**Background**

Makers of switch cabinets, meter boxes and lockers need a key-operated quarter-turn cam lock for sheet-steel doors. It keeps unauthorised people out and holds the door on its gasket. The cabinets stand indoors, often in dusty rooms with some condensation. We expect to sell 200,000 locks a year, each with two keys.

**Goals**

- A quarter turn opens or shuts the lock, with a firm stop at each end.
- The key comes out with the lock open or shut, but not in between.
- The key goes in with less than 15 N. It opens the lock under full gasket load with no more than 2 Nm.
- At least 20 different keys are available, and a key wrong by one cut is refused.
- The keyhole closes by itself against dust when the key is out. No sealing class is claimed.
- The lock bonds electrically to a painted door.
- One version serves left-hung and right-hung doors.

**Constraints**

- The door has a punched cutout 20.1 mm square, its corners limited by a 22.5 mm circle. The lock must not spin in it.
- Doors are 1.5 to 7 mm thick at the cutout.
- In front, the lock covers at most 32 mm across and stands at most 8 mm proud. Behind, it reaches at most 35 mm from the door's outer face.
- The frame's edge lies 40 mm from the cutout's centre. Its catching face is 18 mm behind the door's outer face when the door is shut.
- The gasket pushes on the lock with 150 N. Nothing may yield, and the lock may let the door rise by no more than 1 mm.
- The lock must catch a door that still stands 1 mm proud. On a stiff gasket the user may press the door home by hand.

**Design reasoning**

**What 150 N at 40 mm does**

The gasket pushes the door out and the frame holds the cam back, so the lock sees 150 N rearward at 40 mm from its axis. That is 6 Nm of tilt on whatever carries the cam. The other load is the hand: 2 Nm on the key, which also reaches the end stops. These two cases size the cam, its screw, the bearing and the key.

**Filling a 20.1 mm hole**

The cutout fixes the shank. I take an M22 x 1.5 thread with its crests at 21.8 mm and four flats at 19.9 mm. The thread's root is 20.1 mm, so the flats stay smooth. The shank can twist only about 1.3 degrees each way before its corners meet the square.

A snap-in body with spring tabs would be quicker to fit, but one tab position can't clamp both 1.5 and 7 mm doors, and it wouldn't cut paint. A nut does both. The thread runs to 12 mm behind the door's face, and a 3.5 mm nut on a 7 mm door needs 10.5 mm. Six coined points, 0.4 mm high, face the door and bite through its paint.

The head is 28 mm across, which laps the 22.5 mm circle by 2.75 mm all round. With the cap, the front stands 6.5 mm proud.

**Which cylinder fits inside**

Pin tumblers need a stack of drivers and springs on one side. Allowing 5 mm for the stack and 1.2 mm for each outer wall leaves about 12.5 mm for the plug, and puts it off centre. The cam's axis would then move when the lock is turned for a door of the other hand. A second key-release angle would also need a second row of pins.

Flat wafers slide right across the plug and need only shallow grooves in the housing. The plug can therefore be central and 13.85 mm in diameter, in a 14 mm bore. Four grooves at 90 degrees let the wafers spring out at both ends of the turn, which frees the key there and locks the plug. In between, the bore holds the wafers in the key's cuts. The grooves reach 8.5 mm from the axis and leave 1.45 mm of wall under the flats.

I use three cut depths, 0.7 mm apart, at a pitch of 1.9 mm. With 45-degree flanks, neighbouring cuts can differ by only one step. The last cut must be the deepest: a shallower one lengthens the key's tip by 0.7 mm, and only 0.8 mm of metal separates the keyway from the screw hole. Under these rules four wafers give 12 keys and five give 29, so there are five. One of the 29, uncut at the first three wafers and then a step deeper at each, has no ridge to hold the key in mid-turn, so 28 are used.

The wafers are 0.8 mm brass stampings. Each has a small coil spring in a blind pocket, and the pockets alternate left and right because a 1.9 mm pocket would run into the next one at this pitch. A staked lip over each wafer's finger stops it 1.1 mm out.

**The cam and its stops**

The housing ends 18 mm behind the door's face, level with the frame's catching face, so the cam can be flat instead of cranked. It reaches 45 mm and laps the frame by 5 mm. Both tip corners curve back as ramps, because the leading corner changes with the door's hand. They are bent to a 10 mm radius, so that a ramp stands about 2.0 mm back where it first meets the frame's edge. A gentler 17 mm radius would leave 1.2 mm there, too little once the plug's play is taken off.

The cam is 4 mm S355. Its weakest section lies beside the square hole for the plug, 3.2 mm from the axis, where 8.2 mm of the width is solid. Ignoring the help of the clamped faces, it sees 150 × 36.8 / (8.2 × 4² / 6) = 252 MPa, against a yield of 355 MPa. A 3 mm cam would see about 450 MPa.

The plug drives the cam by an 8 mm square. A bought M6 x 8 screw with a 14.2 mm flange spans the hole and clamps the cam to the plug's shoulder. Prying about the seat's edge loads the screw with 150 × 46.65 / 6.65 = 1.05 kN, which is small for class 8.8.

For the stops I half-shear a 4 mm lug out of the cam and run it in a cut-away sector of the housing's rear rim. This needs no extra piece. At 2 Nm the lug pushes with 2,000 / 9 = 222 N on about 2 mm² of zinc, or 110 MPa, against a yield above 200 MPa.

The cam must come off to pass the nut and the door over the shank. A DIN 7993 snap ring then keeps the plug in the housing. With the cam on, the plug has 0.3 mm of end play and the screw never pinches the housing.

**Keeping dust out of the wafers**

A sprung flap sits behind a stainless cap. It is 0.3 mm strip on a 1 mm pin, and it laps the 2.5 x 11.2 mm slot by 0.2 mm. The key swings it into a cavity beside the blade. A dish beside the slot leads the tip in. An open keyhole with a loose outer cover would need a second hand and add to the front height.

**How the pieces are made**

At 200,000 a year the housing and plug are zinc die castings. A turned housing would need its blind grooves slotted and its sector milled. Casting gives both, if the grooves open to the front and the cores have draft. Two slides, parted along the top and bottom flats, form the thread, and the housing is then polished and chrome plated. The plug is cast across its axis so that its wafer slots lie along the pull. Slides form its keyway and spigot.

The cam, nut, cap, shutter and wafers come off strip in dies. The key is blanked from hard nickel silver, then its rebate and cuts are milled. Each lock gets two alike. The springs are coiled from 301 wire. The screw and snap ring are bought.

**Order of assembly**

1. Put the springs and wafers into the plug and stake the pockets.
2. Join shutter, spring and pin, and lay them in the plug's cavity.
3. Fit the cap and swage its skirt behind the plug's head.
4. Grease the plug, slide it into the housing from the front and fit the snap ring from behind.
5. Run on the nut, then fit the cam and its screw.

**Check against the brief**

- Cutout: met, with 0.2 mm across the flats and 1.3 degrees of twist each way.
- Doors of 1.5 to 7 mm: met. The thread runs from 1.5 to 12 mm behind the face, and the nut needs 1.5 to 10.5 mm.
- Envelope: met, at 28 mm across, 6.8 mm proud with the plug pulled forward, and 28.3 mm behind.
- Quarter turn with stops: met, 90 degrees.
- Key release at both ends only: met. In mid-turn a wafer can rise about 0.25 mm, and the lowest ridge that holds a key is 0.45 mm.
- Either hand: met, by turning the housing a quarter turn in the cutout and refitting the cam.
- 150 N without yielding: met by calculation in the cam and screw; the zinc plug and housing have still to be worked out, creep included, and the assembled lock is to be tested.
- Door rise: to be tested. End play gives 0.3 mm, tilt about the edge of the plug's shoulder 0.2 / 14.7 × 32 = 0.4 mm, since the bore's draft leaves 0.24 mm of play at the rear, and cam bending about 0.1 mm. That makes 0.8 mm, without the door's own flex. The 0.05 mm tolerance on the bore's play adds 0.1 mm and leaves 0.1 mm for all others, so the end play must be cut before release.
- Catching a door 1 mm proud: met by calculation. The ramp's leading edge lies 0.3 + 2.0 = 2.3 mm behind the catching face of a shut door's frame. The plug's end play can take 0.3 mm of that, and its tilt 0.2 / 14.7 × 38 = 0.5 mm as the cam rocks forward on the rim beside the sector, which leaves 1.5 mm. Ramps only 1.2 mm back would leave 0.7 mm and miss the door. The 0.5 mm to spare covers tolerances of 0.1 mm on the housing's length, 0.2 mm on the ramp's height and 0.05 mm on the bore's play, which is 0.05 / 14.7 × 38 = 0.13 mm at the ramp: 0.43 mm in all. The steeper ramps cost some pull: the key draws only about 30 N per Nm by estimate, so a stiff gasket needs the hand that the brief allows.
- Opening torque: to be tested. Friction at the frame is 0.2 × 150 × 0.04 = 1.2 Nm, rising to 1.35 Nm as the tip leaves the frame 45 mm out, and the greased bore adds about 0.6 Nm. The margin to 2 Nm is thin, so a slide coating for the cam has to be worked out. At 2 Nm the blade sees about 190 MPa beside its rebate and about 240 MPa at a deepest cut, against a shear yield near 290 MPa.
- Key force: to be tested. Five springs at about 0.9 N, on 45-degree slopes with friction, come to about 7 N.
- Twenty keys: met, with 28.
- Key wrong by one cut: to be tested. I estimate that 0.3 to 0.4 mm of flat flank still blocks the plug.
- Self-closing keyhole: met, since the flap covers the whole slot seen from the front. It is no seal: behind the dish its lip leaves 0.1 mm in the middle and 0.5 mm at the ends.
- Bond through paint: to be tested.
- Condensation: to be tested on the plated pieces and the bare zinc plug.

One habit of the lock remains. A key backed off its shoulders can tilt, lift the wafers and block the plug until it is pushed home. This stays open: a closer keyway is to be worked out, and the buyer asked.

design.py (build123d, millimetres) builds the pieces and their assembly, and ends with product, the parts list, where each made piece names the folder of its shop programs. Its other words: bodies: what moves as one, the first standing still; joins: how the copies of a body hold; joints: a tree, each at 0 in the pose drawn; after: joints that move first; holds_by: the pair that keeps a setting, or hand, or load; loose: taken away before the rest moves; flexible: thin and springy; stops: copies that meet at the end of a range; followers: pushed along until they touch; springs: their two ends; order: each copy with the way it comes from, and how far; show: about six seconds of the product at work; stands: false if it is held, hung or bolted down; mounted: what a wall, door or bench holds; set: formed after fitting; comes_out: pulls right out; beside: lies by the product; part_of: the larger machine; carries: the load of its use; yearly: how many are made in a year; spec: the ratings, loads, sizes and flows of such a product; turn: leaves its place by turning.

FILE: design.py
"""Key-operated quarter-turn cam lock: five wafers, dust shutter, earthing nut."""
from math import acos, asin, atan2, cos, degrees, hypot, radians, sin, sqrt, tan

from build123d import *

# Housing, plug and cap share one frame: z along the axis out of the door, 0 on the door's face, y up.

DRAFT = 0.5  # on the slender cores of the die castings, twice this elsewhere

# Housing
HEAD_D, HEAD_H, HEAD_RIM, HEAD_FACE_D, HEAD_EDGE = 28, 5, 1.5, 22, 0.4
BODY_L, TAIL_D = 18, 19
THREAD_D, THREAD_PITCH, FLATS = 22, 1.5, 19.9  # M22 x 1.5, cast, with four flats for the cutout 20.1 square by 22.5
CREST_D, ROOT_D, ROOT_W = 21.8, 20.1, 0.3  # class 6g once plated
THREAD_L, THREAD_RUNOUT = 13.5, 1.5
THREAD_END = THREAD_L - (THREAD_D - TAIL_D) / 2
RECESS_D, RECESS_MOUTH = 17.5, 0.4
RECESS_Z, BORE_D, BORE_END, REAR_BORE_D = 0.4, 14, -14.3, 16
GROOVE_W, GROOVE_R, GROOVE_END = 6.3, 8.5, -9  # four locking grooves
SECTOR_DEPTH, TURN = 2.3, 90  # cut-away in the rear rim for the cam's lug

# Cap
CAP_D, CAP_Z, CAP_EDGE = 17, 6.5, 1.2
CAP_T = 0.4
SLOT_W, SLOT_L, SLOT_Y = 2.5, 11.2, 0.9
DISH_W, DISH_L, DISH_DEPTH = 5, 7.6, 0.6
SWAGE_Z, SWAGE_IN = 1.4, 0.4  # skirt turned in at 45 degrees behind the plug's head
SKIRT_END = SWAGE_Z - SWAGE_IN - CAP_T / 2  # before it is swaged

# Plug
BORE_PLAY, END_PLAY = 0.15, 0.3
PLUG_D, PLUG_HEAD_D = BORE_D - BORE_PLAY, CAP_D - 2 * CAP_T
PLUG_FRONT, PLUG_REAR = CAP_Z - CAP_T, -BODY_L - END_PLAY
SEAT_D, LEAD_L = 13.3, 1.5  # the cam's seat, at the end of the cone that spreads the snap ring
SQUARE, SQUARE_R, SQUARE_PLAY, SPIGOT_L = 8, 0.8, 0.15, 3.5  # 8 square cam drive
TAB_W, TAB_H, TAB_TOP = 2, 1.2, 2.2  # keeps the cap's slot on the keyway
CAVITY_LEFT, CAVITY_RIGHT, CAVITY_CORNER, CAVITY_Z, FUNNEL = -2, 3.7, 1.8, 1.3, 0.7
PLAY = 0.2  # round wafers, shutter and pin
KEY_PLAY = 0.1  # at the keyway's blind end: the blade turns the plug by its walls, not by the cap's slot
TAP_DEPTH, HOLE_DEPTH, HOLE_MOUTH = 9, 10.5, 6.4  # blind, with a flat floor
STAKE_D, STAKE_X, STAKE_Y, STAKE_T = 2, 5.1, -4, 0.5  # the mouth of each spring pocket is staked over its wafer's finger

# Snap ring DIN 7993 A14: keeps the plug in while the cam is off
RING_D, RING_WIRE, RING_GAP, RING_GROOVE_R, RING_Z = 14, 1, 3, 0.6, -15.2

# Wafers and their springs
CODE, CODE_STEP = (1, 2, 1, 2, 3), 0.7  # from the front; 1 is the uncut blade
KEY_SINK = 0.05  # the wafers press the blade onto the keyway's drafted floor; their windows allow for it
WAFER_T, WAFER_W, WAFER_L, WAFER_PITCH, WAFER_FIRST = 0.8, 5.6, 13.8, 1.9, -0.3
WAFER_OUT = 1.1  # travel from flush to the stake
FINGER_X, FINGER_H, FINGER_R = 4.65, 1.2, 0.2
FINGER_Y = STAKE_Y + WAFER_OUT + FINGER_H
POCKET_D, POCKET_X, POCKET_Y = 1.9, 3.85, 3.8
COIL_D, COIL_WIRE, COIL_TURNS, COIL_FREE = 1.7, 0.2, 14, 8.5
COIL_L = POCKET_Y - FINGER_Y + WAFER_OUT
WAFER_Z = [WAFER_FIRST - i * WAFER_PITCH for i in range(len(CODE))]
WAFER_SIDE = [-(-1) ** i for i in range(len(CODE))]  # the springs stand left and right in turn

# Shutter
SHUTTER_T, SHUTTER_LAP, DISH_GAP = 0.3, 0.2, 0.15
SHUTTER_SWING = 98  # until it meets the cavity's corner
EAR_W, EAR_Y, EAR_ANGLE = 2, 3.8, 270
PIN_D, PIN_L, PIN_X = 1, 15, 2.1
SHUTTER_W, SHUTTER_L = SLOT_W + 2 * SHUTTER_LAP, SLOT_L + 2 * SHUTTER_LAP
SHUTTER_BACK = SHUTTER_W / 2 - PIN_X
LIP_W, LIP_L, LIP_R, LIP_ANGLE = DISH_L + PLAY, 1.1, 0.3, 45  # lanced, and bent in to lap behind the dish
LIP_X = DISH_GAP - SLOT_W / 2 - PIN_X + DISH_DEPTH / tan(radians(LIP_ANGLE)) + (LIP_R + SHUTTER_T) * tan(radians(LIP_ANGLE / 2))
EAR_R = (PIN_D + PLAY) / 2
PIN_Z = PLUG_FRONT - SHUTTER_T - EAR_R
TORSION_WIRE, TORSION_R, TORSION_TURNS, TORSION_PITCH, TORSION_FREE = 0.2, 0.72, 14, 0.25, 60
FOOT_AT, LEG_AT, KINK_R, KINK_ANGLE = 20, 150, 0.5, 85  # degrees at which the wire meets and leaves the coil, and the leg's kink

# Key
KEY_T, BLADE_H, NECK_W, NECK_L, BOW_HOLE = 2.2, 8.5, 14, 4, 5
BOW_L, BOW_W, BOW_CORNER = 20, 25, 3.5
BOW_X = -NECK_L - BOW_L / 2
BOW_HOLE_X = BOW_X - BOW_L / 2 + BOW_HOLE / 2 + 1.5 * KEY_T
CUT_LAND, CUT_FLANK = 1, 1.8
TIP_Y, TIP_R, TIP_PLAY = 0.4, 1, 0.15  # the point finds the keyway and the wafers' windows wherever the blade lies in the slot
TIP_X = CAP_Z - WAFER_Z[-1] + WAFER_T / 2 + BLADE_H / 2 - (CODE[-1] - 1) * CODE_STEP - TIP_Y  # its slope runs up to the last cut
KEYWAY_END = CAP_Z - TIP_X + TIP_R * (sqrt(2) - 1) - TIP_PLAY
WINDOW_W, WINDOW_Y, WINDOW_R = KEY_T + 2 * PLAY, -5, 0.2  # in the wafers
WARD_H, WARD_DEPTH, WARD_X, WARD_R = 1.4, 0.7, 5, 0.75  # rebate along the blade's back, with its round run-out
KEY_AWAY, KEY_ASIDE = 24, 30

# Cam
CAM_T, CAM_W, CAM_REACH, CAM_CORNER = 4, 18.5, 45, 3
HUB_R, WAIST_W, WAIST_Y, BLADE_Y = 8.5, 14, 10, 23
RAMP_R, RAMP_ANGLE = 10, 33  # each tip corner curves back right out to its edge, which leans with it
RAMP_Y, RAMP_TIP_X = 23.5, 1  # where each ramp starts, on the side and on the tip
LUG_D, LUG_H, LUG_Y = 4, 1.8, 9  # half-sheared

# Nut
NUT_AF, NUT_T, NUT_CORNER, NUT_ROLL, NUT_MOUTH_D = 27, 3.5, 2.5, 0.4, 22.6
DIMPLE_AT, DIMPLE_D, DIMPLE_DEPTH = 12.8, 2.4, 0.5
POINT_D, POINT_H, POINT_TURN = 1.2, 0.4, -8
NUT_Z, NUT_TURN = -6.3, 3

# Cam screw M6 x 8, with a serrated flange that spans the cam's square hole
SCREW_D, SCREW_L, SCREW_PITCH, SCREW_AF, SCREW_K, SCREW_TIP, SCREW_TURN = 6, 8, 1, 10, 6, 0.6, 20
FLANGE_D, FLANGE_T, FLANGE_CONE = 14.2, 1.1, 0.9

LEAN = tan(radians(DRAFT))
FRONT_BORE_R = BORE_D / 2 + LEAN * (RECESS_Z - GROOVE_END)
UP = (Align.CENTER, Align.CENTER, Align.MIN)


def ball_radius(width, depth):
    """Of the punch that sinks a round dent."""
    return ((width / 2) ** 2 + depth ** 2) / (2 * depth)


def thread_groove():
    """One turn of the cast thread, rising from z = 0; it starts and ends over the top flat."""
    mouth = ROOT_W / 2 + (THREAD_D - ROOT_D) / 2 * tan(radians(30))
    with BuildPart() as groove:
        with BuildSketch(Plane.XZ):
            Polygon((THREAD_D / 2, -mouth), (THREAD_D / 2, mouth), (ROOT_D / 2, ROOT_W / 2), (ROOT_D / 2, -ROOT_W / 2), align=None)
        sweep(path=Helix(THREAD_PITCH, THREAD_PITCH, CREST_D / 2, mode=Mode.PRIVATE), is_frenet=True)
    return groove.part.rotate(Axis.Z, 90)


def housing_body():
    """The housing's outside."""
    crest, tail_r = CREST_D / 2, TAIL_D / 2
    with BuildPart() as body:
        with BuildSketch(Plane.XZ):  # shank
            Polygon((0, 0), (0, -BODY_L), (tail_r - 2 * LEAN * (BODY_L - THREAD_L), -BODY_L), (tail_r, -THREAD_L),
                    (crest, crest - tail_r - THREAD_L), (crest, 0), align=None)
        revolve(axis=Axis.Z)
        with BuildSketch():  # flats; the two on the parting line are roofed for draft
            a, b = FLATS / 2, FLATS / 2 * (1 - 2 * LEAN)
            Polygon((0, a), (-a, b), (-a, -b), (0, -a), (a, -b), (a, b), align=None)
        extrude(amount=-BODY_L, mode=Mode.INTERSECT)
        groove = thread_groove()
        for turn in range(round(THREAD_L / THREAD_PITCH)):
            add(Pos(0, 0, -THREAD_RUNOUT / 2 - (turn + 1) * THREAD_PITCH) * groove, mode=Mode.SUBTRACT)
        with BuildSketch(Plane.XZ) as profile:  # head
            Polygon((0, 0), (HEAD_D / 2, 0), (HEAD_D / 2 - 2 * LEAN * HEAD_RIM, HEAD_RIM), (HEAD_FACE_D / 2, HEAD_H), (0, HEAD_H), align=None)
            fillet([v for v in profile.vertices() if v.X > 0 and v.Y > 0], HEAD_EDGE)
        revolve(axis=Axis.Z)
    return body.part


def housing_front_core():
    """Counterbore, bore and locking grooves."""
    mouth_r = RECESS_D / 2 + 2 * LEAN * (HEAD_H - RECESS_Z)
    with BuildPart() as core:
        with BuildSketch(Plane.XZ):
            Polygon((0, HEAD_H), (0, GROOVE_END), (BORE_D / 2, GROOVE_END), (FRONT_BORE_R, RECESS_Z), (RECESS_D / 2, RECESS_Z),
                    (mouth_r, HEAD_H - RECESS_MOUTH), (mouth_r + RECESS_MOUTH, HEAD_H), align=None)
        revolve(axis=Axis.Z)
        for angle in (0, TURN):
            with BuildSketch(Plane.XY.offset(RECESS_Z)) as grooves:
                Circle(GROOVE_R)
                Rectangle(GROOVE_W, HEAD_D, rotation=angle, mode=Mode.INTERSECT)
                fillet(grooves.vertices().filter_by(lambda v: abs(v.X * v.Y) > 1), 0.3)
            extrude(amount=GROOVE_END - RECESS_Z, taper=DRAFT)
    return core.part


def housing_rear_core():
    """Rear bearing, the snap ring's counterbore and the sector, whose round ends cradle the cam's lug."""
    with BuildPart() as core:
        with BuildSketch(Plane.XZ):
            Polygon((0, GROOVE_END), (0, -BODY_L), (REAR_BORE_D / 2 + 2 * LEAN * (BODY_L + BORE_END), -BODY_L), (REAR_BORE_D / 2, BORE_END),
                    (BORE_D / 2 + LEAN * (GROOVE_END - BORE_END), BORE_END), (BORE_D / 2, GROOVE_END), align=None)
        revolve(axis=Axis.Z)
        with BuildSketch(Plane.XY.offset(SECTOR_DEPTH - BODY_L)):
            short = degrees(PLAY / 2 / LUG_Y)
            SlotArc(CenterArc((0, 0), LUG_Y, 90 - short, 2 * short - TURN, mode=Mode.PRIVATE), LUG_D + PLAY)
        extrude(amount=SECTOR_DEPTH, dir=(0, 0, -1))
    return core.part


def make_housing():
    with BuildPart() as housing:
        add(housing_body())
        add([housing_front_core(), housing_rear_core()], mode=Mode.SUBTRACT)
    return housing.part


def plug_body():
    """The plug's outside, without what the cores form; it follows the bore's draft."""
    head_r, neck_r, r = PLUG_HEAD_D / 2, PLUG_HEAD_D / 2 - SWAGE_IN, PLUG_D / 2
    with BuildPart() as body:
        with BuildSketch(Plane.XZ) as profile:
            Polygon((0, PLUG_FRONT), (0, PLUG_REAR), (SEAT_D / 2, PLUG_REAR), (r, PLUG_REAR + LEAD_L), (r, GROOVE_END),
                    (FRONT_BORE_R - BORE_PLAY / 2, RECESS_Z), (neck_r, RECESS_Z), (neck_r, SWAGE_Z - SWAGE_IN),
                    (head_r, SWAGE_Z), (head_r, PLUG_FRONT), align=None)
            fillet(profile.vertices().group_by(Axis.Y)[-1].sort_by(Axis.X)[-1], CAP_EDGE - CAP_T)
            with Locations(((RING_D - RING_WIRE) / 2 + RING_GROOVE_R, RING_Z)):
                Circle(RING_GROOVE_R, mode=Mode.SUBTRACT)
        revolve(axis=Axis.Z)
        with BuildSketch(Plane.XY.offset(PLUG_REAR)):
            RectangleRounded(SQUARE - SQUARE_PLAY, SQUARE - SQUARE_PLAY, 1)
        extrude(amount=-SPIGOT_L, taper=DRAFT)
        with BuildSketch(Plane.XY.offset(TAB_TOP)):
            Circle(CAP_D / 2 - 0.1)
            Rectangle(TAB_W, CAP_D, align=(Align.CENTER, Align.MAX), mode=Mode.INTERSECT)
        extrude(amount=-TAB_H)
    return body.part


def plug_keyway():
    """Shutter cavity, seats of the hinge pin and the warded keyway: all open to the front."""
    with BuildPart() as core:
        with BuildSketch(Plane.XY.offset(CAVITY_Z)) as cavity:
            with Locations((CAVITY_LEFT, SLOT_Y)):
                Rectangle(CAVITY_RIGHT - CAVITY_LEFT, SHUTTER_L + PLAY, align=(Align.MIN, Align.CENTER))
            chamfer(cavity.vertices().group_by(Axis.Y)[-1].sort_by(Axis.X)[-1], CAVITY_CORNER)
            fillet(cavity.vertices(), 0.4)
        extrude(amount=PLUG_FRONT - CAVITY_Z, taper=-DRAFT)
        with Locations((-SLOT_W / 2, 0, PLUG_FRONT - DISH_DEPTH)):  # room for the cap's dish
            Box(DISH_W + PLAY, DISH_L, DISH_DEPTH, align=UP)
        with Locations((PIN_X, 0, PIN_Z - PIN_D / 2)):
            Box(PIN_D + PLAY / 2, CAP_D, PLUG_FRONT - PIN_Z + PIN_D / 2, align=UP)
        middle = SLOT_Y + KEY_PLAY / 2  # the blade's back rides on the floor
        with BuildSketch(Plane.XY.offset(KEYWAY_END)):
            with Locations((0, middle)):
                RectangleRounded(KEY_T + KEY_PLAY, BLADE_H + KEY_PLAY, 0.1)
            with Locations((-KEY_T / 2, SLOT_Y - BLADE_H / 2)):  # ward: a step in the corner, which the key's back slope rides over
                Rectangle(2 * WARD_DEPTH - KEY_PLAY, 2 * (WARD_H - PLAY), mode=Mode.SUBTRACT)
        extrude(amount=CAVITY_Z - KEYWAY_END, taper=-DRAFT)
        with BuildSketch(Plane((0, middle, CAVITY_Z - FUNNEL))):  # funnel
            RectangleRounded(KEY_T + KEY_PLAY, BLADE_H + KEY_PLAY, 0.1)
        extrude(amount=FUNNEL, taper=-45)
    return core.part


def plug_slots(way):
    """Wafer slots above (1) or below (-1) the floor of the spring pockets, with the pockets."""
    with BuildPart() as cores:
        for z, side in zip(WAFER_Z, WAFER_SIDE):
            waist = Plane((0, POCKET_Y, z), x_dir=(side, 0, 0), z_dir=(0, way, 0))
            with BuildSketch(waist):
                Rectangle(WAFER_W + PLAY, WAFER_T + PLAY)
                if way < 0:
                    Rectangle(POCKET_X, WAFER_T + PLAY, align=(Align.MIN, Align.CENTER))
            extrude(amount=PLUG_D, taper=-DRAFT)
            if way < 0:
                with Locations(waist * Pos(POCKET_X, 0)):
                    Cone(POCKET_D / 2, POCKET_D / 2 + PLUG_D * LEAN, PLUG_D, align=UP)
    return cores.part


def make_plug(staked=True):
    body = plug_body()
    with BuildPart() as plug:
        add(body)
        add([plug_keyway(), plug_slots(1), plug_slots(-1)], mode=Mode.SUBTRACT)
        with Locations(Plane((0, 0, PLUG_REAR - SPIGOT_L), z_dir=(0, 0, -1))):  # M6 for the cam screw
            Hole(SCREW_D / 2, TAP_DEPTH)
            CounterSinkHole((SCREW_D - SCREW_PITCH) / 2, HOLE_MOUTH / 2, HOLE_DEPTH, 90)
        if staked:  # the metal of each punch mark becomes a lip across the pocket
            with BuildSketch(Plane.XZ.offset(-STAKE_Y)) as marks:
                with Locations([(side * STAKE_X, z) for z, side in zip(WAFER_Z, WAFER_SIDE)]):
                    Circle(STAKE_D / 2)
            add(extrude(marks.sketch, STAKE_T, mode=Mode.PRIVATE) & body)
            extrude(marks.sketch.moved(Pos(0, -STAKE_T, 0)), PLUG_D, mode=Mode.SUBTRACT)
    return plug.part


def make_snap_ring():
    gap = 2 * degrees(asin(RING_GAP / RING_D))
    with BuildPart() as ring:
        Torus(RING_D / 2, RING_WIRE / 2, major_angle=360 - gap, rotation=(0, 0, gap / 2))
    return ring.part


def cap_form(inset, skirt):
    """The cap's outside (inset 0) or inside (inset CAP_T) as a solid; skirt: the outline's corners below the rounded edge."""
    r, top = CAP_D / 2 - inset, CAP_Z - inset
    with BuildPart() as form:
        with BuildSketch(Plane.XZ) as profile:
            Polygon((r, top), (0, top), (0, skirt[-1][1]), *skirt[::-1], align=None)
            fillet(profile.vertices().group_by(Axis.Y)[-1].sort_by(Axis.X)[-1], CAP_EDGE - inset)
        revolve(axis=Axis.Z)
        lift = ball_radius(DISH_W, DISH_DEPTH) - DISH_DEPTH
        with BuildSketch(Plane.YZ.offset(-SLOT_W / 2)):  # dish that leads the key in
            with BuildLine():
                ThreePointArc((-DISH_L / 2, top), (0, top - DISH_DEPTH), (DISH_L / 2, top))
                Polyline((DISH_L / 2, top), (DISH_L / 2, top + lift), (-DISH_L / 2, top + lift), (-DISH_L / 2, top))
            make_face()
        revolve(axis=Axis((-SLOT_W / 2, 0, top + lift), (0, 1, 0)), mode=Mode.SUBTRACT)
    return form.part


def make_cap(swaged=True):
    r, inner, heel = CAP_D / 2, CAP_D / 2 - CAP_T, CAP_T * tan(radians(22.5))
    outside, inside = [(r, SKIRT_END)], [(inner, SKIRT_END)]
    if swaged:
        rim = (inner - SWAGE_IN + CAP_T * cos(radians(45)), SWAGE_Z - SWAGE_IN - CAP_T * sin(radians(45)))
        outside, inside = [(r, SWAGE_Z - heel), rim], [(inner, SWAGE_Z), (inner - SWAGE_IN, SWAGE_Z - SWAGE_IN), rim]
    with BuildPart() as cap:
        add(cap_form(0, outside))
        add(cap_form(CAP_T, inside), mode=Mode.SUBTRACT)
        with Locations((0, SLOT_Y, CAP_Z)):
            Box(SLOT_W, SLOT_L, 2 * CAP_EDGE, mode=Mode.SUBTRACT)
        with Locations((0, -r, TAB_TOP + PLAY / 2)):  # notch for the plug's tab
            Box(TAB_W + PLAY / 2, 3, 3, align=(Align.CENTER, Align.CENTER, Align.MAX), mode=Mode.SUBTRACT)
    return cap.part


def make_shutter():
    """About the hinge pin, which lies along y."""
    top = EAR_R + SHUTTER_T
    with BuildPart() as shutter:
        with BuildSketch(Plane((-PIN_X, 0, top))):  # flat flap, which seats on the cap round the slot
            with Locations((0, SLOT_Y)):
                Rectangle(SHUTTER_W, SHUTTER_L)
            with Locations((PIN_X + LIP_X, 0)):
                Rectangle(SLOT_W, LIP_W, align=(Align.MAX, Align.CENTER), mode=Mode.SUBTRACT)
        extrude(amount=-SHUTTER_T)
        with BuildSketch(Plane.XZ):  # lip, which closes on the dish from behind
            with BuildLine():
                bend = JernArc((LIP_X, top - SHUTTER_T / 2), (-1, 0), LIP_R + SHUTTER_T / 2, LIP_ANGLE)
                PolarLine(bend @ 1, LIP_L, 180 + LIP_ANGLE)
            trace(line_width=SHUTTER_T)
        extrude(amount=LIP_W / 2, both=True)
        with BuildSketch(Plane.XZ.offset(EAR_Y), Plane.XZ.offset(-EAR_Y)):  # curled ears
            with BuildLine():
                root = Line((SHUTTER_BACK, top - SHUTTER_T / 2), (0, top - SHUTTER_T / 2))
                JernArc(root @ 1, root % 1, EAR_R + SHUTTER_T / 2, -EAR_ANGLE)
            trace(line_width=SHUTTER_T)
        extrude(amount=EAR_W / 2, both=True)
    return shutter.part


def make_hinge_pin():
    with BuildPart() as pin:
        Cylinder(PIN_D / 2, PIN_L)
    return pin.part


def torsion_path():
    """Foot on the cavity's wall, coil, kink and leg of the shutter spring, which winds up as the flap opens.
    About the pin along z; x as in the lock, y out of the door."""
    height = (TORSION_TURNS + (LEG_AT - FOOT_AT) / 360) * TORSION_PITCH
    coil = Helix(TORSION_PITCH, height, TORSION_R, center=(0, 0, -height / 2), mode=Mode.PRIVATE).rotate(Axis.Z, FOOT_AT).edge()
    foot = (CAVITY_RIGHT - PIN_X - TORSION_WIRE / 2 - (coil @ 0).X) / (coil % 0).X
    chord = (coil % 1).rotate(Axis.Z, -KINK_ANGLE / 2) * 2 * KINK_R * sin(radians(KINK_ANGLE / 2))
    kink = Edge.make_tangent_arc(coil @ 1, coil % 1, coil @ 1 + chord)
    leg = (EAR_R - TORSION_WIRE / 2 - (kink @ 1).Y) / (kink % 1).Y
    return Edge.make_line(coil @ 0 + (coil % 0) * foot, coil @ 0), coil, kink, Edge.make_line(kink @ 1, kink @ 1 + (kink % 1) * leg)


def make_shutter_spring():
    path = Wire(torsion_path())
    with BuildPart() as spring:
        with BuildSketch(Plane(path @ 0, z_dir=path % 0)):
            Circle(TORSION_WIRE / 2)
        sweep(path=path)
    return spring.part


def wafer_window(step):
    """The key's cut bears on the upper edge, which is the code; the lower edge clears the blade at any lift."""
    top = SLOT_Y + BLADE_H / 2 - (step - 1) * CODE_STEP - KEY_SINK
    with BuildSketch() as window:
        with Locations((0, top)):
            RectangleRounded(WINDOW_W, top - WINDOW_Y, WINDOW_R, align=(Align.CENTER, Align.MAX))
    return window.face()

def wafer_outline():
    with BuildSketch() as outline:
        Circle(WAFER_L / 2)
        Rectangle(WAFER_W, WAFER_L + 1, mode=Mode.INTERSECT)
        with Locations((0, FINGER_Y)):  # finger that the spring presses on
            Rectangle(FINGER_X, FINGER_H, align=(Align.MIN, Align.MAX))
        fillet(outline.vertices().filter_by(lambda v: abs(v.Y) < -STAKE_Y), FINGER_R)  # the four locking corners stay sharp
    return outline.face()


def make_wafer(step):
    with BuildPart() as wafer:
        with BuildSketch():
            add(wafer_outline())
            add(wafer_window(step), mode=Mode.SUBTRACT)
        extrude(amount=WAFER_T / 2, both=True)
    return wafer.part

def make_wafer_spring():
    with BuildPart() as spring:
        with BuildSketch():
            Circle(COIL_D / 2)
            Circle(COIL_D / 2 - COIL_WIRE, mode=Mode.SUBTRACT)
        extrude(amount=COIL_L)
    return spring.part


def key_blank():
    """The shoulders, which stop on the cap, stand at x = 0; the tip lies toward +x, the edge that is cut toward +y."""
    with BuildSketch() as blank:
        h = BLADE_H / 2
        Polygon((BOW_X, -NECK_W / 2), (0, -NECK_W / 2), (0, -h), (TIP_X - h - TIP_Y, -h), (TIP_X, TIP_Y),
                (TIP_X - h + TIP_Y, h), (0, h), (0, NECK_W / 2), (BOW_X, NECK_W / 2), align=None)
        with Locations((BOW_X, 0)):
            RectangleRounded(BOW_L, BOW_W, BOW_CORNER)
        fillet(blank.vertices().filter_by(lambda v: abs(v.X + NECK_L) < 0.01 and abs(v.Y) < NECK_W / 2 + 0.1), 1.5)
        fillet(blank.vertices().filter_by(lambda v: abs(v.X) < 0.01), 0.5)
        fillet(blank.vertices().filter_by(lambda v: v.X > 1), TIP_R)
    return blank.face()


def key_cuts():
    """The code: a land under each wafer, with flanks at 45 degrees."""
    with BuildSketch() as cuts:
        for z, step in zip(WAFER_Z, CODE):
            with Locations((CAP_Z - z, BLADE_H / 2 - (step - 1) * CODE_STEP)):
                Polygon((-CUT_LAND / 2, 0), (CUT_LAND / 2, 0), (CUT_LAND / 2 + CUT_FLANK, CUT_FLANK), (-CUT_LAND / 2 - CUT_FLANK, CUT_FLANK), align=None)
    return cuts.sketch


def make_key():
    with BuildPart() as key:
        with BuildSketch():
            add(key_blank())
            add(key_cuts(), mode=Mode.SUBTRACT)
            with Locations((BOW_HOLE_X, 0)):
                Circle(BOW_HOLE / 2, mode=Mode.SUBTRACT)
        extrude(amount=KEY_T / 2, both=True)
        with BuildSketch(Plane.XY.offset(-KEY_T / 2)):  # rebate for the keyway's ward
            with Locations(((WARD_X + TIP_X) / 2, WARD_H - BLADE_H / 2 - WARD_R)):
                SlotCenterToCenter(TIP_X - WARD_X, 2 * WARD_R)
        extrude(amount=WARD_DEPTH, mode=Mode.SUBTRACT)
    return key.part


def cam_outline():
    with BuildSketch() as outline:
        heel = atan2(WAIST_Y, WAIST_W / 2) - acos(HUB_R / hypot(WAIST_W / 2, WAIST_Y))
        side = [(HUB_R * cos(heel), HUB_R * sin(heel)), (WAIST_W / 2, WAIST_Y), (CAM_W / 2, BLADE_Y), (CAM_W / 2, CAM_REACH)]
        with BuildLine():
            Polyline(*side, *[(-x, y) for x, y in side[::-1]])
            ThreePointArc((-side[0][0], side[0][1]), (0, -HUB_R), side[0])
        make_face()
        fillet(outline.vertices().filter_by(lambda v: v.Y >= WAIST_Y), CAM_CORNER)
    return outline.face()


def cam_crease():
    """Where the right ramp starts, in the middle of the sheet: x along that line, z across it toward the corner."""
    along = Vector(RAMP_TIP_X - CAM_W / 2, CAM_REACH - RAMP_Y).normalized()
    return Plane((CAM_W / 2, RAMP_Y, -CAM_T / 2), x_dir=along, z_dir=(along.Y, -along.X, 0))


def make_cam():
    """The face toward the door is z = 0; the two ramps curve back from it."""
    crease, flat = cam_crease(), extrude(cam_outline(), CAM_T, dir=(0, 0, -1))
    start = Axis(crease.origin, crease.x_dir)
    curve = Face.revolve(crease * Edge.make_line((-CAM_T, 0), (CAM_REACH, 0)), 45, Axis(start.position - (0, 0, RAMP_R + CAM_T / 2), start.direction))
    with BuildPart() as cam:
        add(flat)
        split(bisect_by=crease, keep=Keep.BOTTOM)
        thicken(curve & flat.rotate(start, RAMP_ANGLE / 2), CAM_T / 2, both=True)
        split(bisect_by=Plane.YZ)
        mirror(about=Plane.YZ)
        with BuildSketch():
            RectangleRounded(SQUARE, SQUARE, SQUARE_R)
        extrude(amount=-CAM_T, mode=Mode.SUBTRACT)
        with Locations((0, LUG_Y, 0)):  # stop lug
            Cylinder(LUG_D / 2, LUG_H, align=UP)
        with Locations((0, LUG_Y, -CAM_T)):  # the pit that its metal comes from
            Cylinder(LUG_D / 2, LUG_H, align=UP, mode=Mode.SUBTRACT)
    return cam.part


def nut_outline():
    with BuildSketch() as outline:
        RegularPolygon(NUT_AF / 2, 6, major_radius=False)
        fillet(outline.vertices(), NUT_CORNER)
    return outline.face()


def nut_coined(outline):
    """A plate with the nut's marks and points; the face toward the door is z = 0."""
    with BuildPart() as nut:
        extrude(outline, NUT_T, dir=(0, 0, -1))
        chamfer(nut.edges().group_by(Axis.Z)[0], NUT_ROLL)
        ball = ball_radius(DIMPLE_D, DIMPLE_DEPTH)
        with Locations((0, 0, ball - DIMPLE_DEPTH)), PolarLocations(DIMPLE_AT, 6):  # each punch mark throws up an earthing point
            Sphere(ball, rotation=(90, 0, 0), mode=Mode.SUBTRACT)
        with PolarLocations(DIMPLE_AT, 6, POINT_TURN):
            Cone(POINT_D / 2, 0.15, POINT_H, align=UP)
    return nut.part


def make_nut():
    with BuildPart() as nut:
        add(nut_coined(nut_outline()))
        CounterSinkHole(THREAD_D / 2, NUT_MOUTH_D / 2, NUT_T, 90)  # M22 x 1.5
    return nut.part


def make_cam_screw():
    with BuildPart() as screw:
        with BuildSketch():
            RegularPolygon(SCREW_AF / 2, 6, major_radius=False)
        extrude(amount=SCREW_K)
        Cone(SCREW_AF / 2 + SCREW_K * tan(radians(60)), 0.49 * SCREW_AF, SCREW_K, align=UP, mode=Mode.INTERSECT)
        Cylinder(FLANGE_D / 2, FLANGE_T, align=UP)
        with Locations((0, 0, FLANGE_T)):
            Cone(FLANGE_D / 2, 0.49 * SCREW_AF, FLANGE_CONE, align=UP)
        with BuildSketch():
            Circle(SCREW_D / 2)
        extrude(amount=-SCREW_L)
        chamfer(screw.edges().sort_by(Axis.Z)[0], SCREW_TIP)
    return screw.part


AXIS_H = HEAD_D / 2
LOCK = Location((0, 0, AXIS_H), (90, 0, 0))
HINGE = LOCK * Location((PIN_X, 0, PIN_Z), (90, 0, 0))
KEY_PLACE = Plane((-KEY_ASIDE, -CAP_Z - KEY_AWAY, KEY_T / 2), x_dir=(0, 1, 0), z_dir=(0, 0, 1)).location


def wafer_place(i):
    return LOCK * Location((0, -WAFER_OUT, WAFER_Z[i]), (0, 90 - 90 * WAFER_SIDE[i], 0))


def spring_place(i):
    return LOCK * Location((POCKET_X * WAFER_SIDE[i], POCKET_Y, WAFER_Z[i]), (90, 0, 0))


if __name__ == "__main__":
    wafer = {step: make_wafer(step) for step in CODE}
    wafer_spring = make_wafer_spring()
    assembly = Compound(children=[
        LOCK * make_housing(),  # Housing-1
        LOCK * Location((0, 0, NUT_Z), (0, 0, NUT_TURN)) * make_nut(),  # Nut-1
        LOCK * make_plug(),  # Plug-1
        LOCK * make_cap(),  # Cap-1
        LOCK * Location((PIN_X, 0, PIN_Z)) * make_shutter(),  # Shutter-1
        HINGE * make_hinge_pin(),  # Hinge pin-1
        HINGE * make_shutter_spring(),  # Shutter spring-1
        wafer_place(0) * wafer[CODE[0]],  # Wafer A-1
        wafer_place(1) * wafer[CODE[1]],  # Wafer B-1
        wafer_place(2) * wafer[CODE[2]],  # Wafer A-2
        wafer_place(3) * wafer[CODE[3]],  # Wafer B-2
        wafer_place(4) * wafer[CODE[4]],  # Wafer C-1
        *[spring_place(i) * wafer_spring for i in range(len(CODE))],  # Wafer spring
        LOCK * Location((0, 0, RING_Z)) * make_snap_ring(),  # Snap ring-1
        LOCK * Location((0, 0, PLUG_REAR)) * make_cam(),  # Cam-1
        LOCK * Location((0, 0, PLUG_REAR - CAM_T), (180, 0, SCREW_TURN)) * make_cam_screw(),  # Cam screw-1
        KEY_PLACE * make_key(),  # Key-1
    ])


def at(place, point=(0, 0, 0)):
    return list((place * Pos(point)).position)


WAFERS = ["Wafer A-1", "Wafer B-1", "Wafer A-2", "Wafer B-2", "Wafer C-1"]
FRONT, REAR = [0, -1, 0], [0, 1, 0]
KEY_PIVOT = (AXIS_H + SLOT_Y - KEY_T / 2 - KEY_ASIDE) / 2
KEY_HOME = {"key.turn": 90, "key.slide": KEY_AWAY}
DOOR_LOAD, FRAME_Y = 150, 40  # newtons that the shut cam holds, and where the frame bears on it
foot, *_, leg = torsion_path()

product = {
    "name": "Quarter-turn cam lock",
    "yearly": 200000,
    "pieces": {
        "Housing": {"folder": "housing", "material": "zinc", "finish": "chrome",
                    "threads": [{"male": True, "d": THREAD_D, "pitch": THREAD_PITCH, "from": [0, 0, -THREAD_RUNOUT], "to": [0, 0, -THREAD_END]}]},
        "Nut": {"folder": "nut", "material": "mild steel S235", "finish": "zinc steel",
                "threads": [{"male": False, "d": THREAD_D, "pitch": THREAD_PITCH, "from": [0, 0, 0], "to": [0, 0, -NUT_T]}]},
        "Plug": {"folder": "plug", "material": "zinc", "finish": "zinc", "set": True},
        "Cap": {"folder": "cap", "material": "stainless steel 304", "finish": "stainless steel", "set": True},
        "Shutter": {"folder": "shutter", "material": "stainless steel 304", "finish": "stainless steel"},
        "Hinge pin": {"folder": "hinge_pin", "material": "stainless steel 304", "finish": "stainless steel"},
        "Shutter spring": {"folder": "shutter_spring", "material": "stainless spring steel 301", "finish": "stainless steel", "flexible": True},
        **{f"Wafer {c}": {"folder": f"wafer_{c.lower()}", "material": "brass C260", "finish": "brass"} for c in "ABC"},
        "Wafer spring": {"folder": "wafer_spring", "material": "stainless spring steel 301", "finish": "stainless steel"},
        "Cam": {"folder": "cam", "material": "structural steel S355", "finish": "zinc steel"},
        "Snap ring": {"bought": "round wire snap ring DIN 7993 A14, on a shaft 14, wire 1", "material": "spring steel", "finish": "steel, oiled", "grams": 0.25, "flexible": True},
        "Cam screw": {"bought": "serrated hex flange locking screw M6 x 8, flange 14.2, class 8.8, zinc plated", "material": "steel, class 8.8", "finish": "zinc steel", "grams": 6.5,
                      "threads": [{"male": True, "d": SCREW_D, "pitch": SCREW_PITCH, "from": [0, 0, -SCREW_PITCH / 2], "to": [0, 0, -SCREW_L]}]},
        "Key": {"folder": "key", "material": "nickel silver", "finish": "nickel"},  # hard rolled and unplated; one of the two like keys sold with the lock
    },
    "bodies": {
        "housing": ["Housing-1"],
        "nut": ["Nut-1"],
        "plug": ["Plug-1", "Cap-1", "Hinge pin-1", "Shutter spring-1", "Snap ring-1", "Cam-1", "Cam screw-1",
                 *[f"Wafer spring-{i + 1}" for i in range(len(CODE))]],
        "shutter": ["Shutter-1"],
        **{f"wafer {i + 1}": [copy] for i, copy in enumerate(WAFERS)},
        "key": ["Key-1"],
    },
    "joins": [["Cap-1", "Plug-1", "crimp"], ["Snap ring-1", "Plug-1", "snap"]],
    "joints": [
        # The wafers hold the plug at both ends once the key is out; with the key in, it turns freely
        {"name": "turn", "type": "hinge", "on": "housing", "moves": "plug", "at": at(LOCK), "axis": REAR, "range": [0, TURN], "after": KEY_HOME, "holds_by": [WAFERS[0], "Housing-1"]},
        {"name": "key", "type": "turn-slide", "on": "plug", "moves": "key", "axis": REAR, "loose": True,
         "at": [KEY_PIVOT, 0, KEY_PIVOT + KEY_T / 2], "range": {"slide": [0, KEY_AWAY], "turn": [0, 90]}},
        {"name": "shutter", "type": "hinge", "on": "plug", "moves": "shutter", "at": at(HINGE), "axis": [0, 0, -1], "range": [0, SHUTTER_SWING]},
        *[{"name": f"wafer {i + 1}", "type": "slide", "on": "plug", "moves": f"wafer {i + 1}", "axis": [0, 0, 1], "at": at(wafer_place(i)),
           "range": [0, WAFER_OUT + GROOVE_R - WAFER_L / 2 - LEAN * (RECESS_Z - z)]} for i, z in enumerate(WAFER_Z)],  # from the stake to the far groove's floor
        {"name": "nut", "type": "screw", "on": "housing", "moves": "nut", "at": at(LOCK), "axis": FRONT, "pitch": THREAD_PITCH, "comes_out": True,
         "range": [360 * (-THREAD_END - NUT_Z) / THREAD_PITCH, 360 * (-THREAD_RUNOUT - NUT_Z) / THREAD_PITCH]},
    ],
    "stops": [{"joint": "turn", "at": end, "between": ["Cam-1", "Housing-1"]} for end in (0, TURN)]
             + [{"joint": "shutter", "at": end, "between": ["Shutter-1", other]} for end, other in ((0, "Cap-1"), (SHUTTER_SWING, "Plug-1"))]
             + [{"joint": f"wafer {i + 1}", "at": 0, "between": [copy, "Plug-1"]} for i, copy in enumerate(WAFERS)],
    "followers": [{"joint": "shutter", "between": ["Shutter-1", "Key-1"], "toward": -1},
                  *[{"joint": f"wafer {i + 1}", "between": [copy, "Key-1"], "toward": -1} for i, copy in enumerate(WAFERS)]],
    "springs": [{"copy": "Shutter spring-1", "from": ["plug", at(HINGE, foot @ 0)], "to": ["shutter", at(HINGE, leg @ 1)]},
                *[{"copy": f"Wafer spring-{i + 1}", "from": ["plug", at(spring_place(i))], "to": [f"wafer {i + 1}", at(spring_place(i), (0, 0, COIL_L))]} for i in range(len(CODE))]],
    "order": [
        {"put": ["Housing-1"]},
        {"group": "cylinder", "steps": [
            {"put": ["Plug-1"]},
            {"put": [f"Wafer spring-{i + 1}" for i in range(len(CODE))], "from": [0, 0, -1], "travel": 16},
            {"put": WAFERS, "from": [0, 0, -1], "travel": 16},
            {"group": "flap", "steps": [
                {"put": ["Shutter-1"]},
                {"put": ["Shutter spring-1"], "from": [0, 1, 0], "travel": 8},
                {"put": ["Hinge pin-1"], "from": [0, 0, 1], "travel": 18}]},
            {"put": ["@flap"], "from": FRONT, "travel": 10},
            {"put": ["Cap-1"], "from": FRONT, "travel": 12}]},
        {"put": ["@cylinder"], "from": FRONT, "travel": 32},
        {"put": ["Snap ring-1"], "from": REAR, "travel": 10},
        {"put": ["Nut-1"], "from": REAR, "travel": 20},
        {"put": ["Cam-1"], "from": REAR, "travel": 10},
        {"put": ["Cam screw-1"], "from": REAR, "travel": 14},
        {"put": ["Key-1"], "from": [0, 0, 1], "travel": 10},
    ],
    "show": [{"move": {"key.turn": 90}, "seconds": 1}, {"move": {"key.slide": KEY_AWAY}, "seconds": 1.5}, {"move": {"turn": TURN}, "seconds": 1.2},
             {"move": {"turn": 0}, "seconds": 1.2}, {"move": {"key.slide": 0}, "seconds": 1}, {"move": {"key.turn": 0}, "seconds": 0.8}],
    "carries": [{"on": ["Cam-1"], "newtons": DOOR_LOAD, "way": REAR}],
    "spec": {"mates": [["Housing-1", "M22x1.5"]],
             "loads": [{"joint": "turn", "newton_metres": 2},
                       {"on": "Cam-1", "newtons": DOOR_LOAD, "way": REAR, "at": at(LOCK, (0, FRAME_Y, PLUG_REAR))}]},
    "stands": False, "mounted": ["Housing-1"], "beside": ["Key-1"], "part_of": "cabinet door",
}
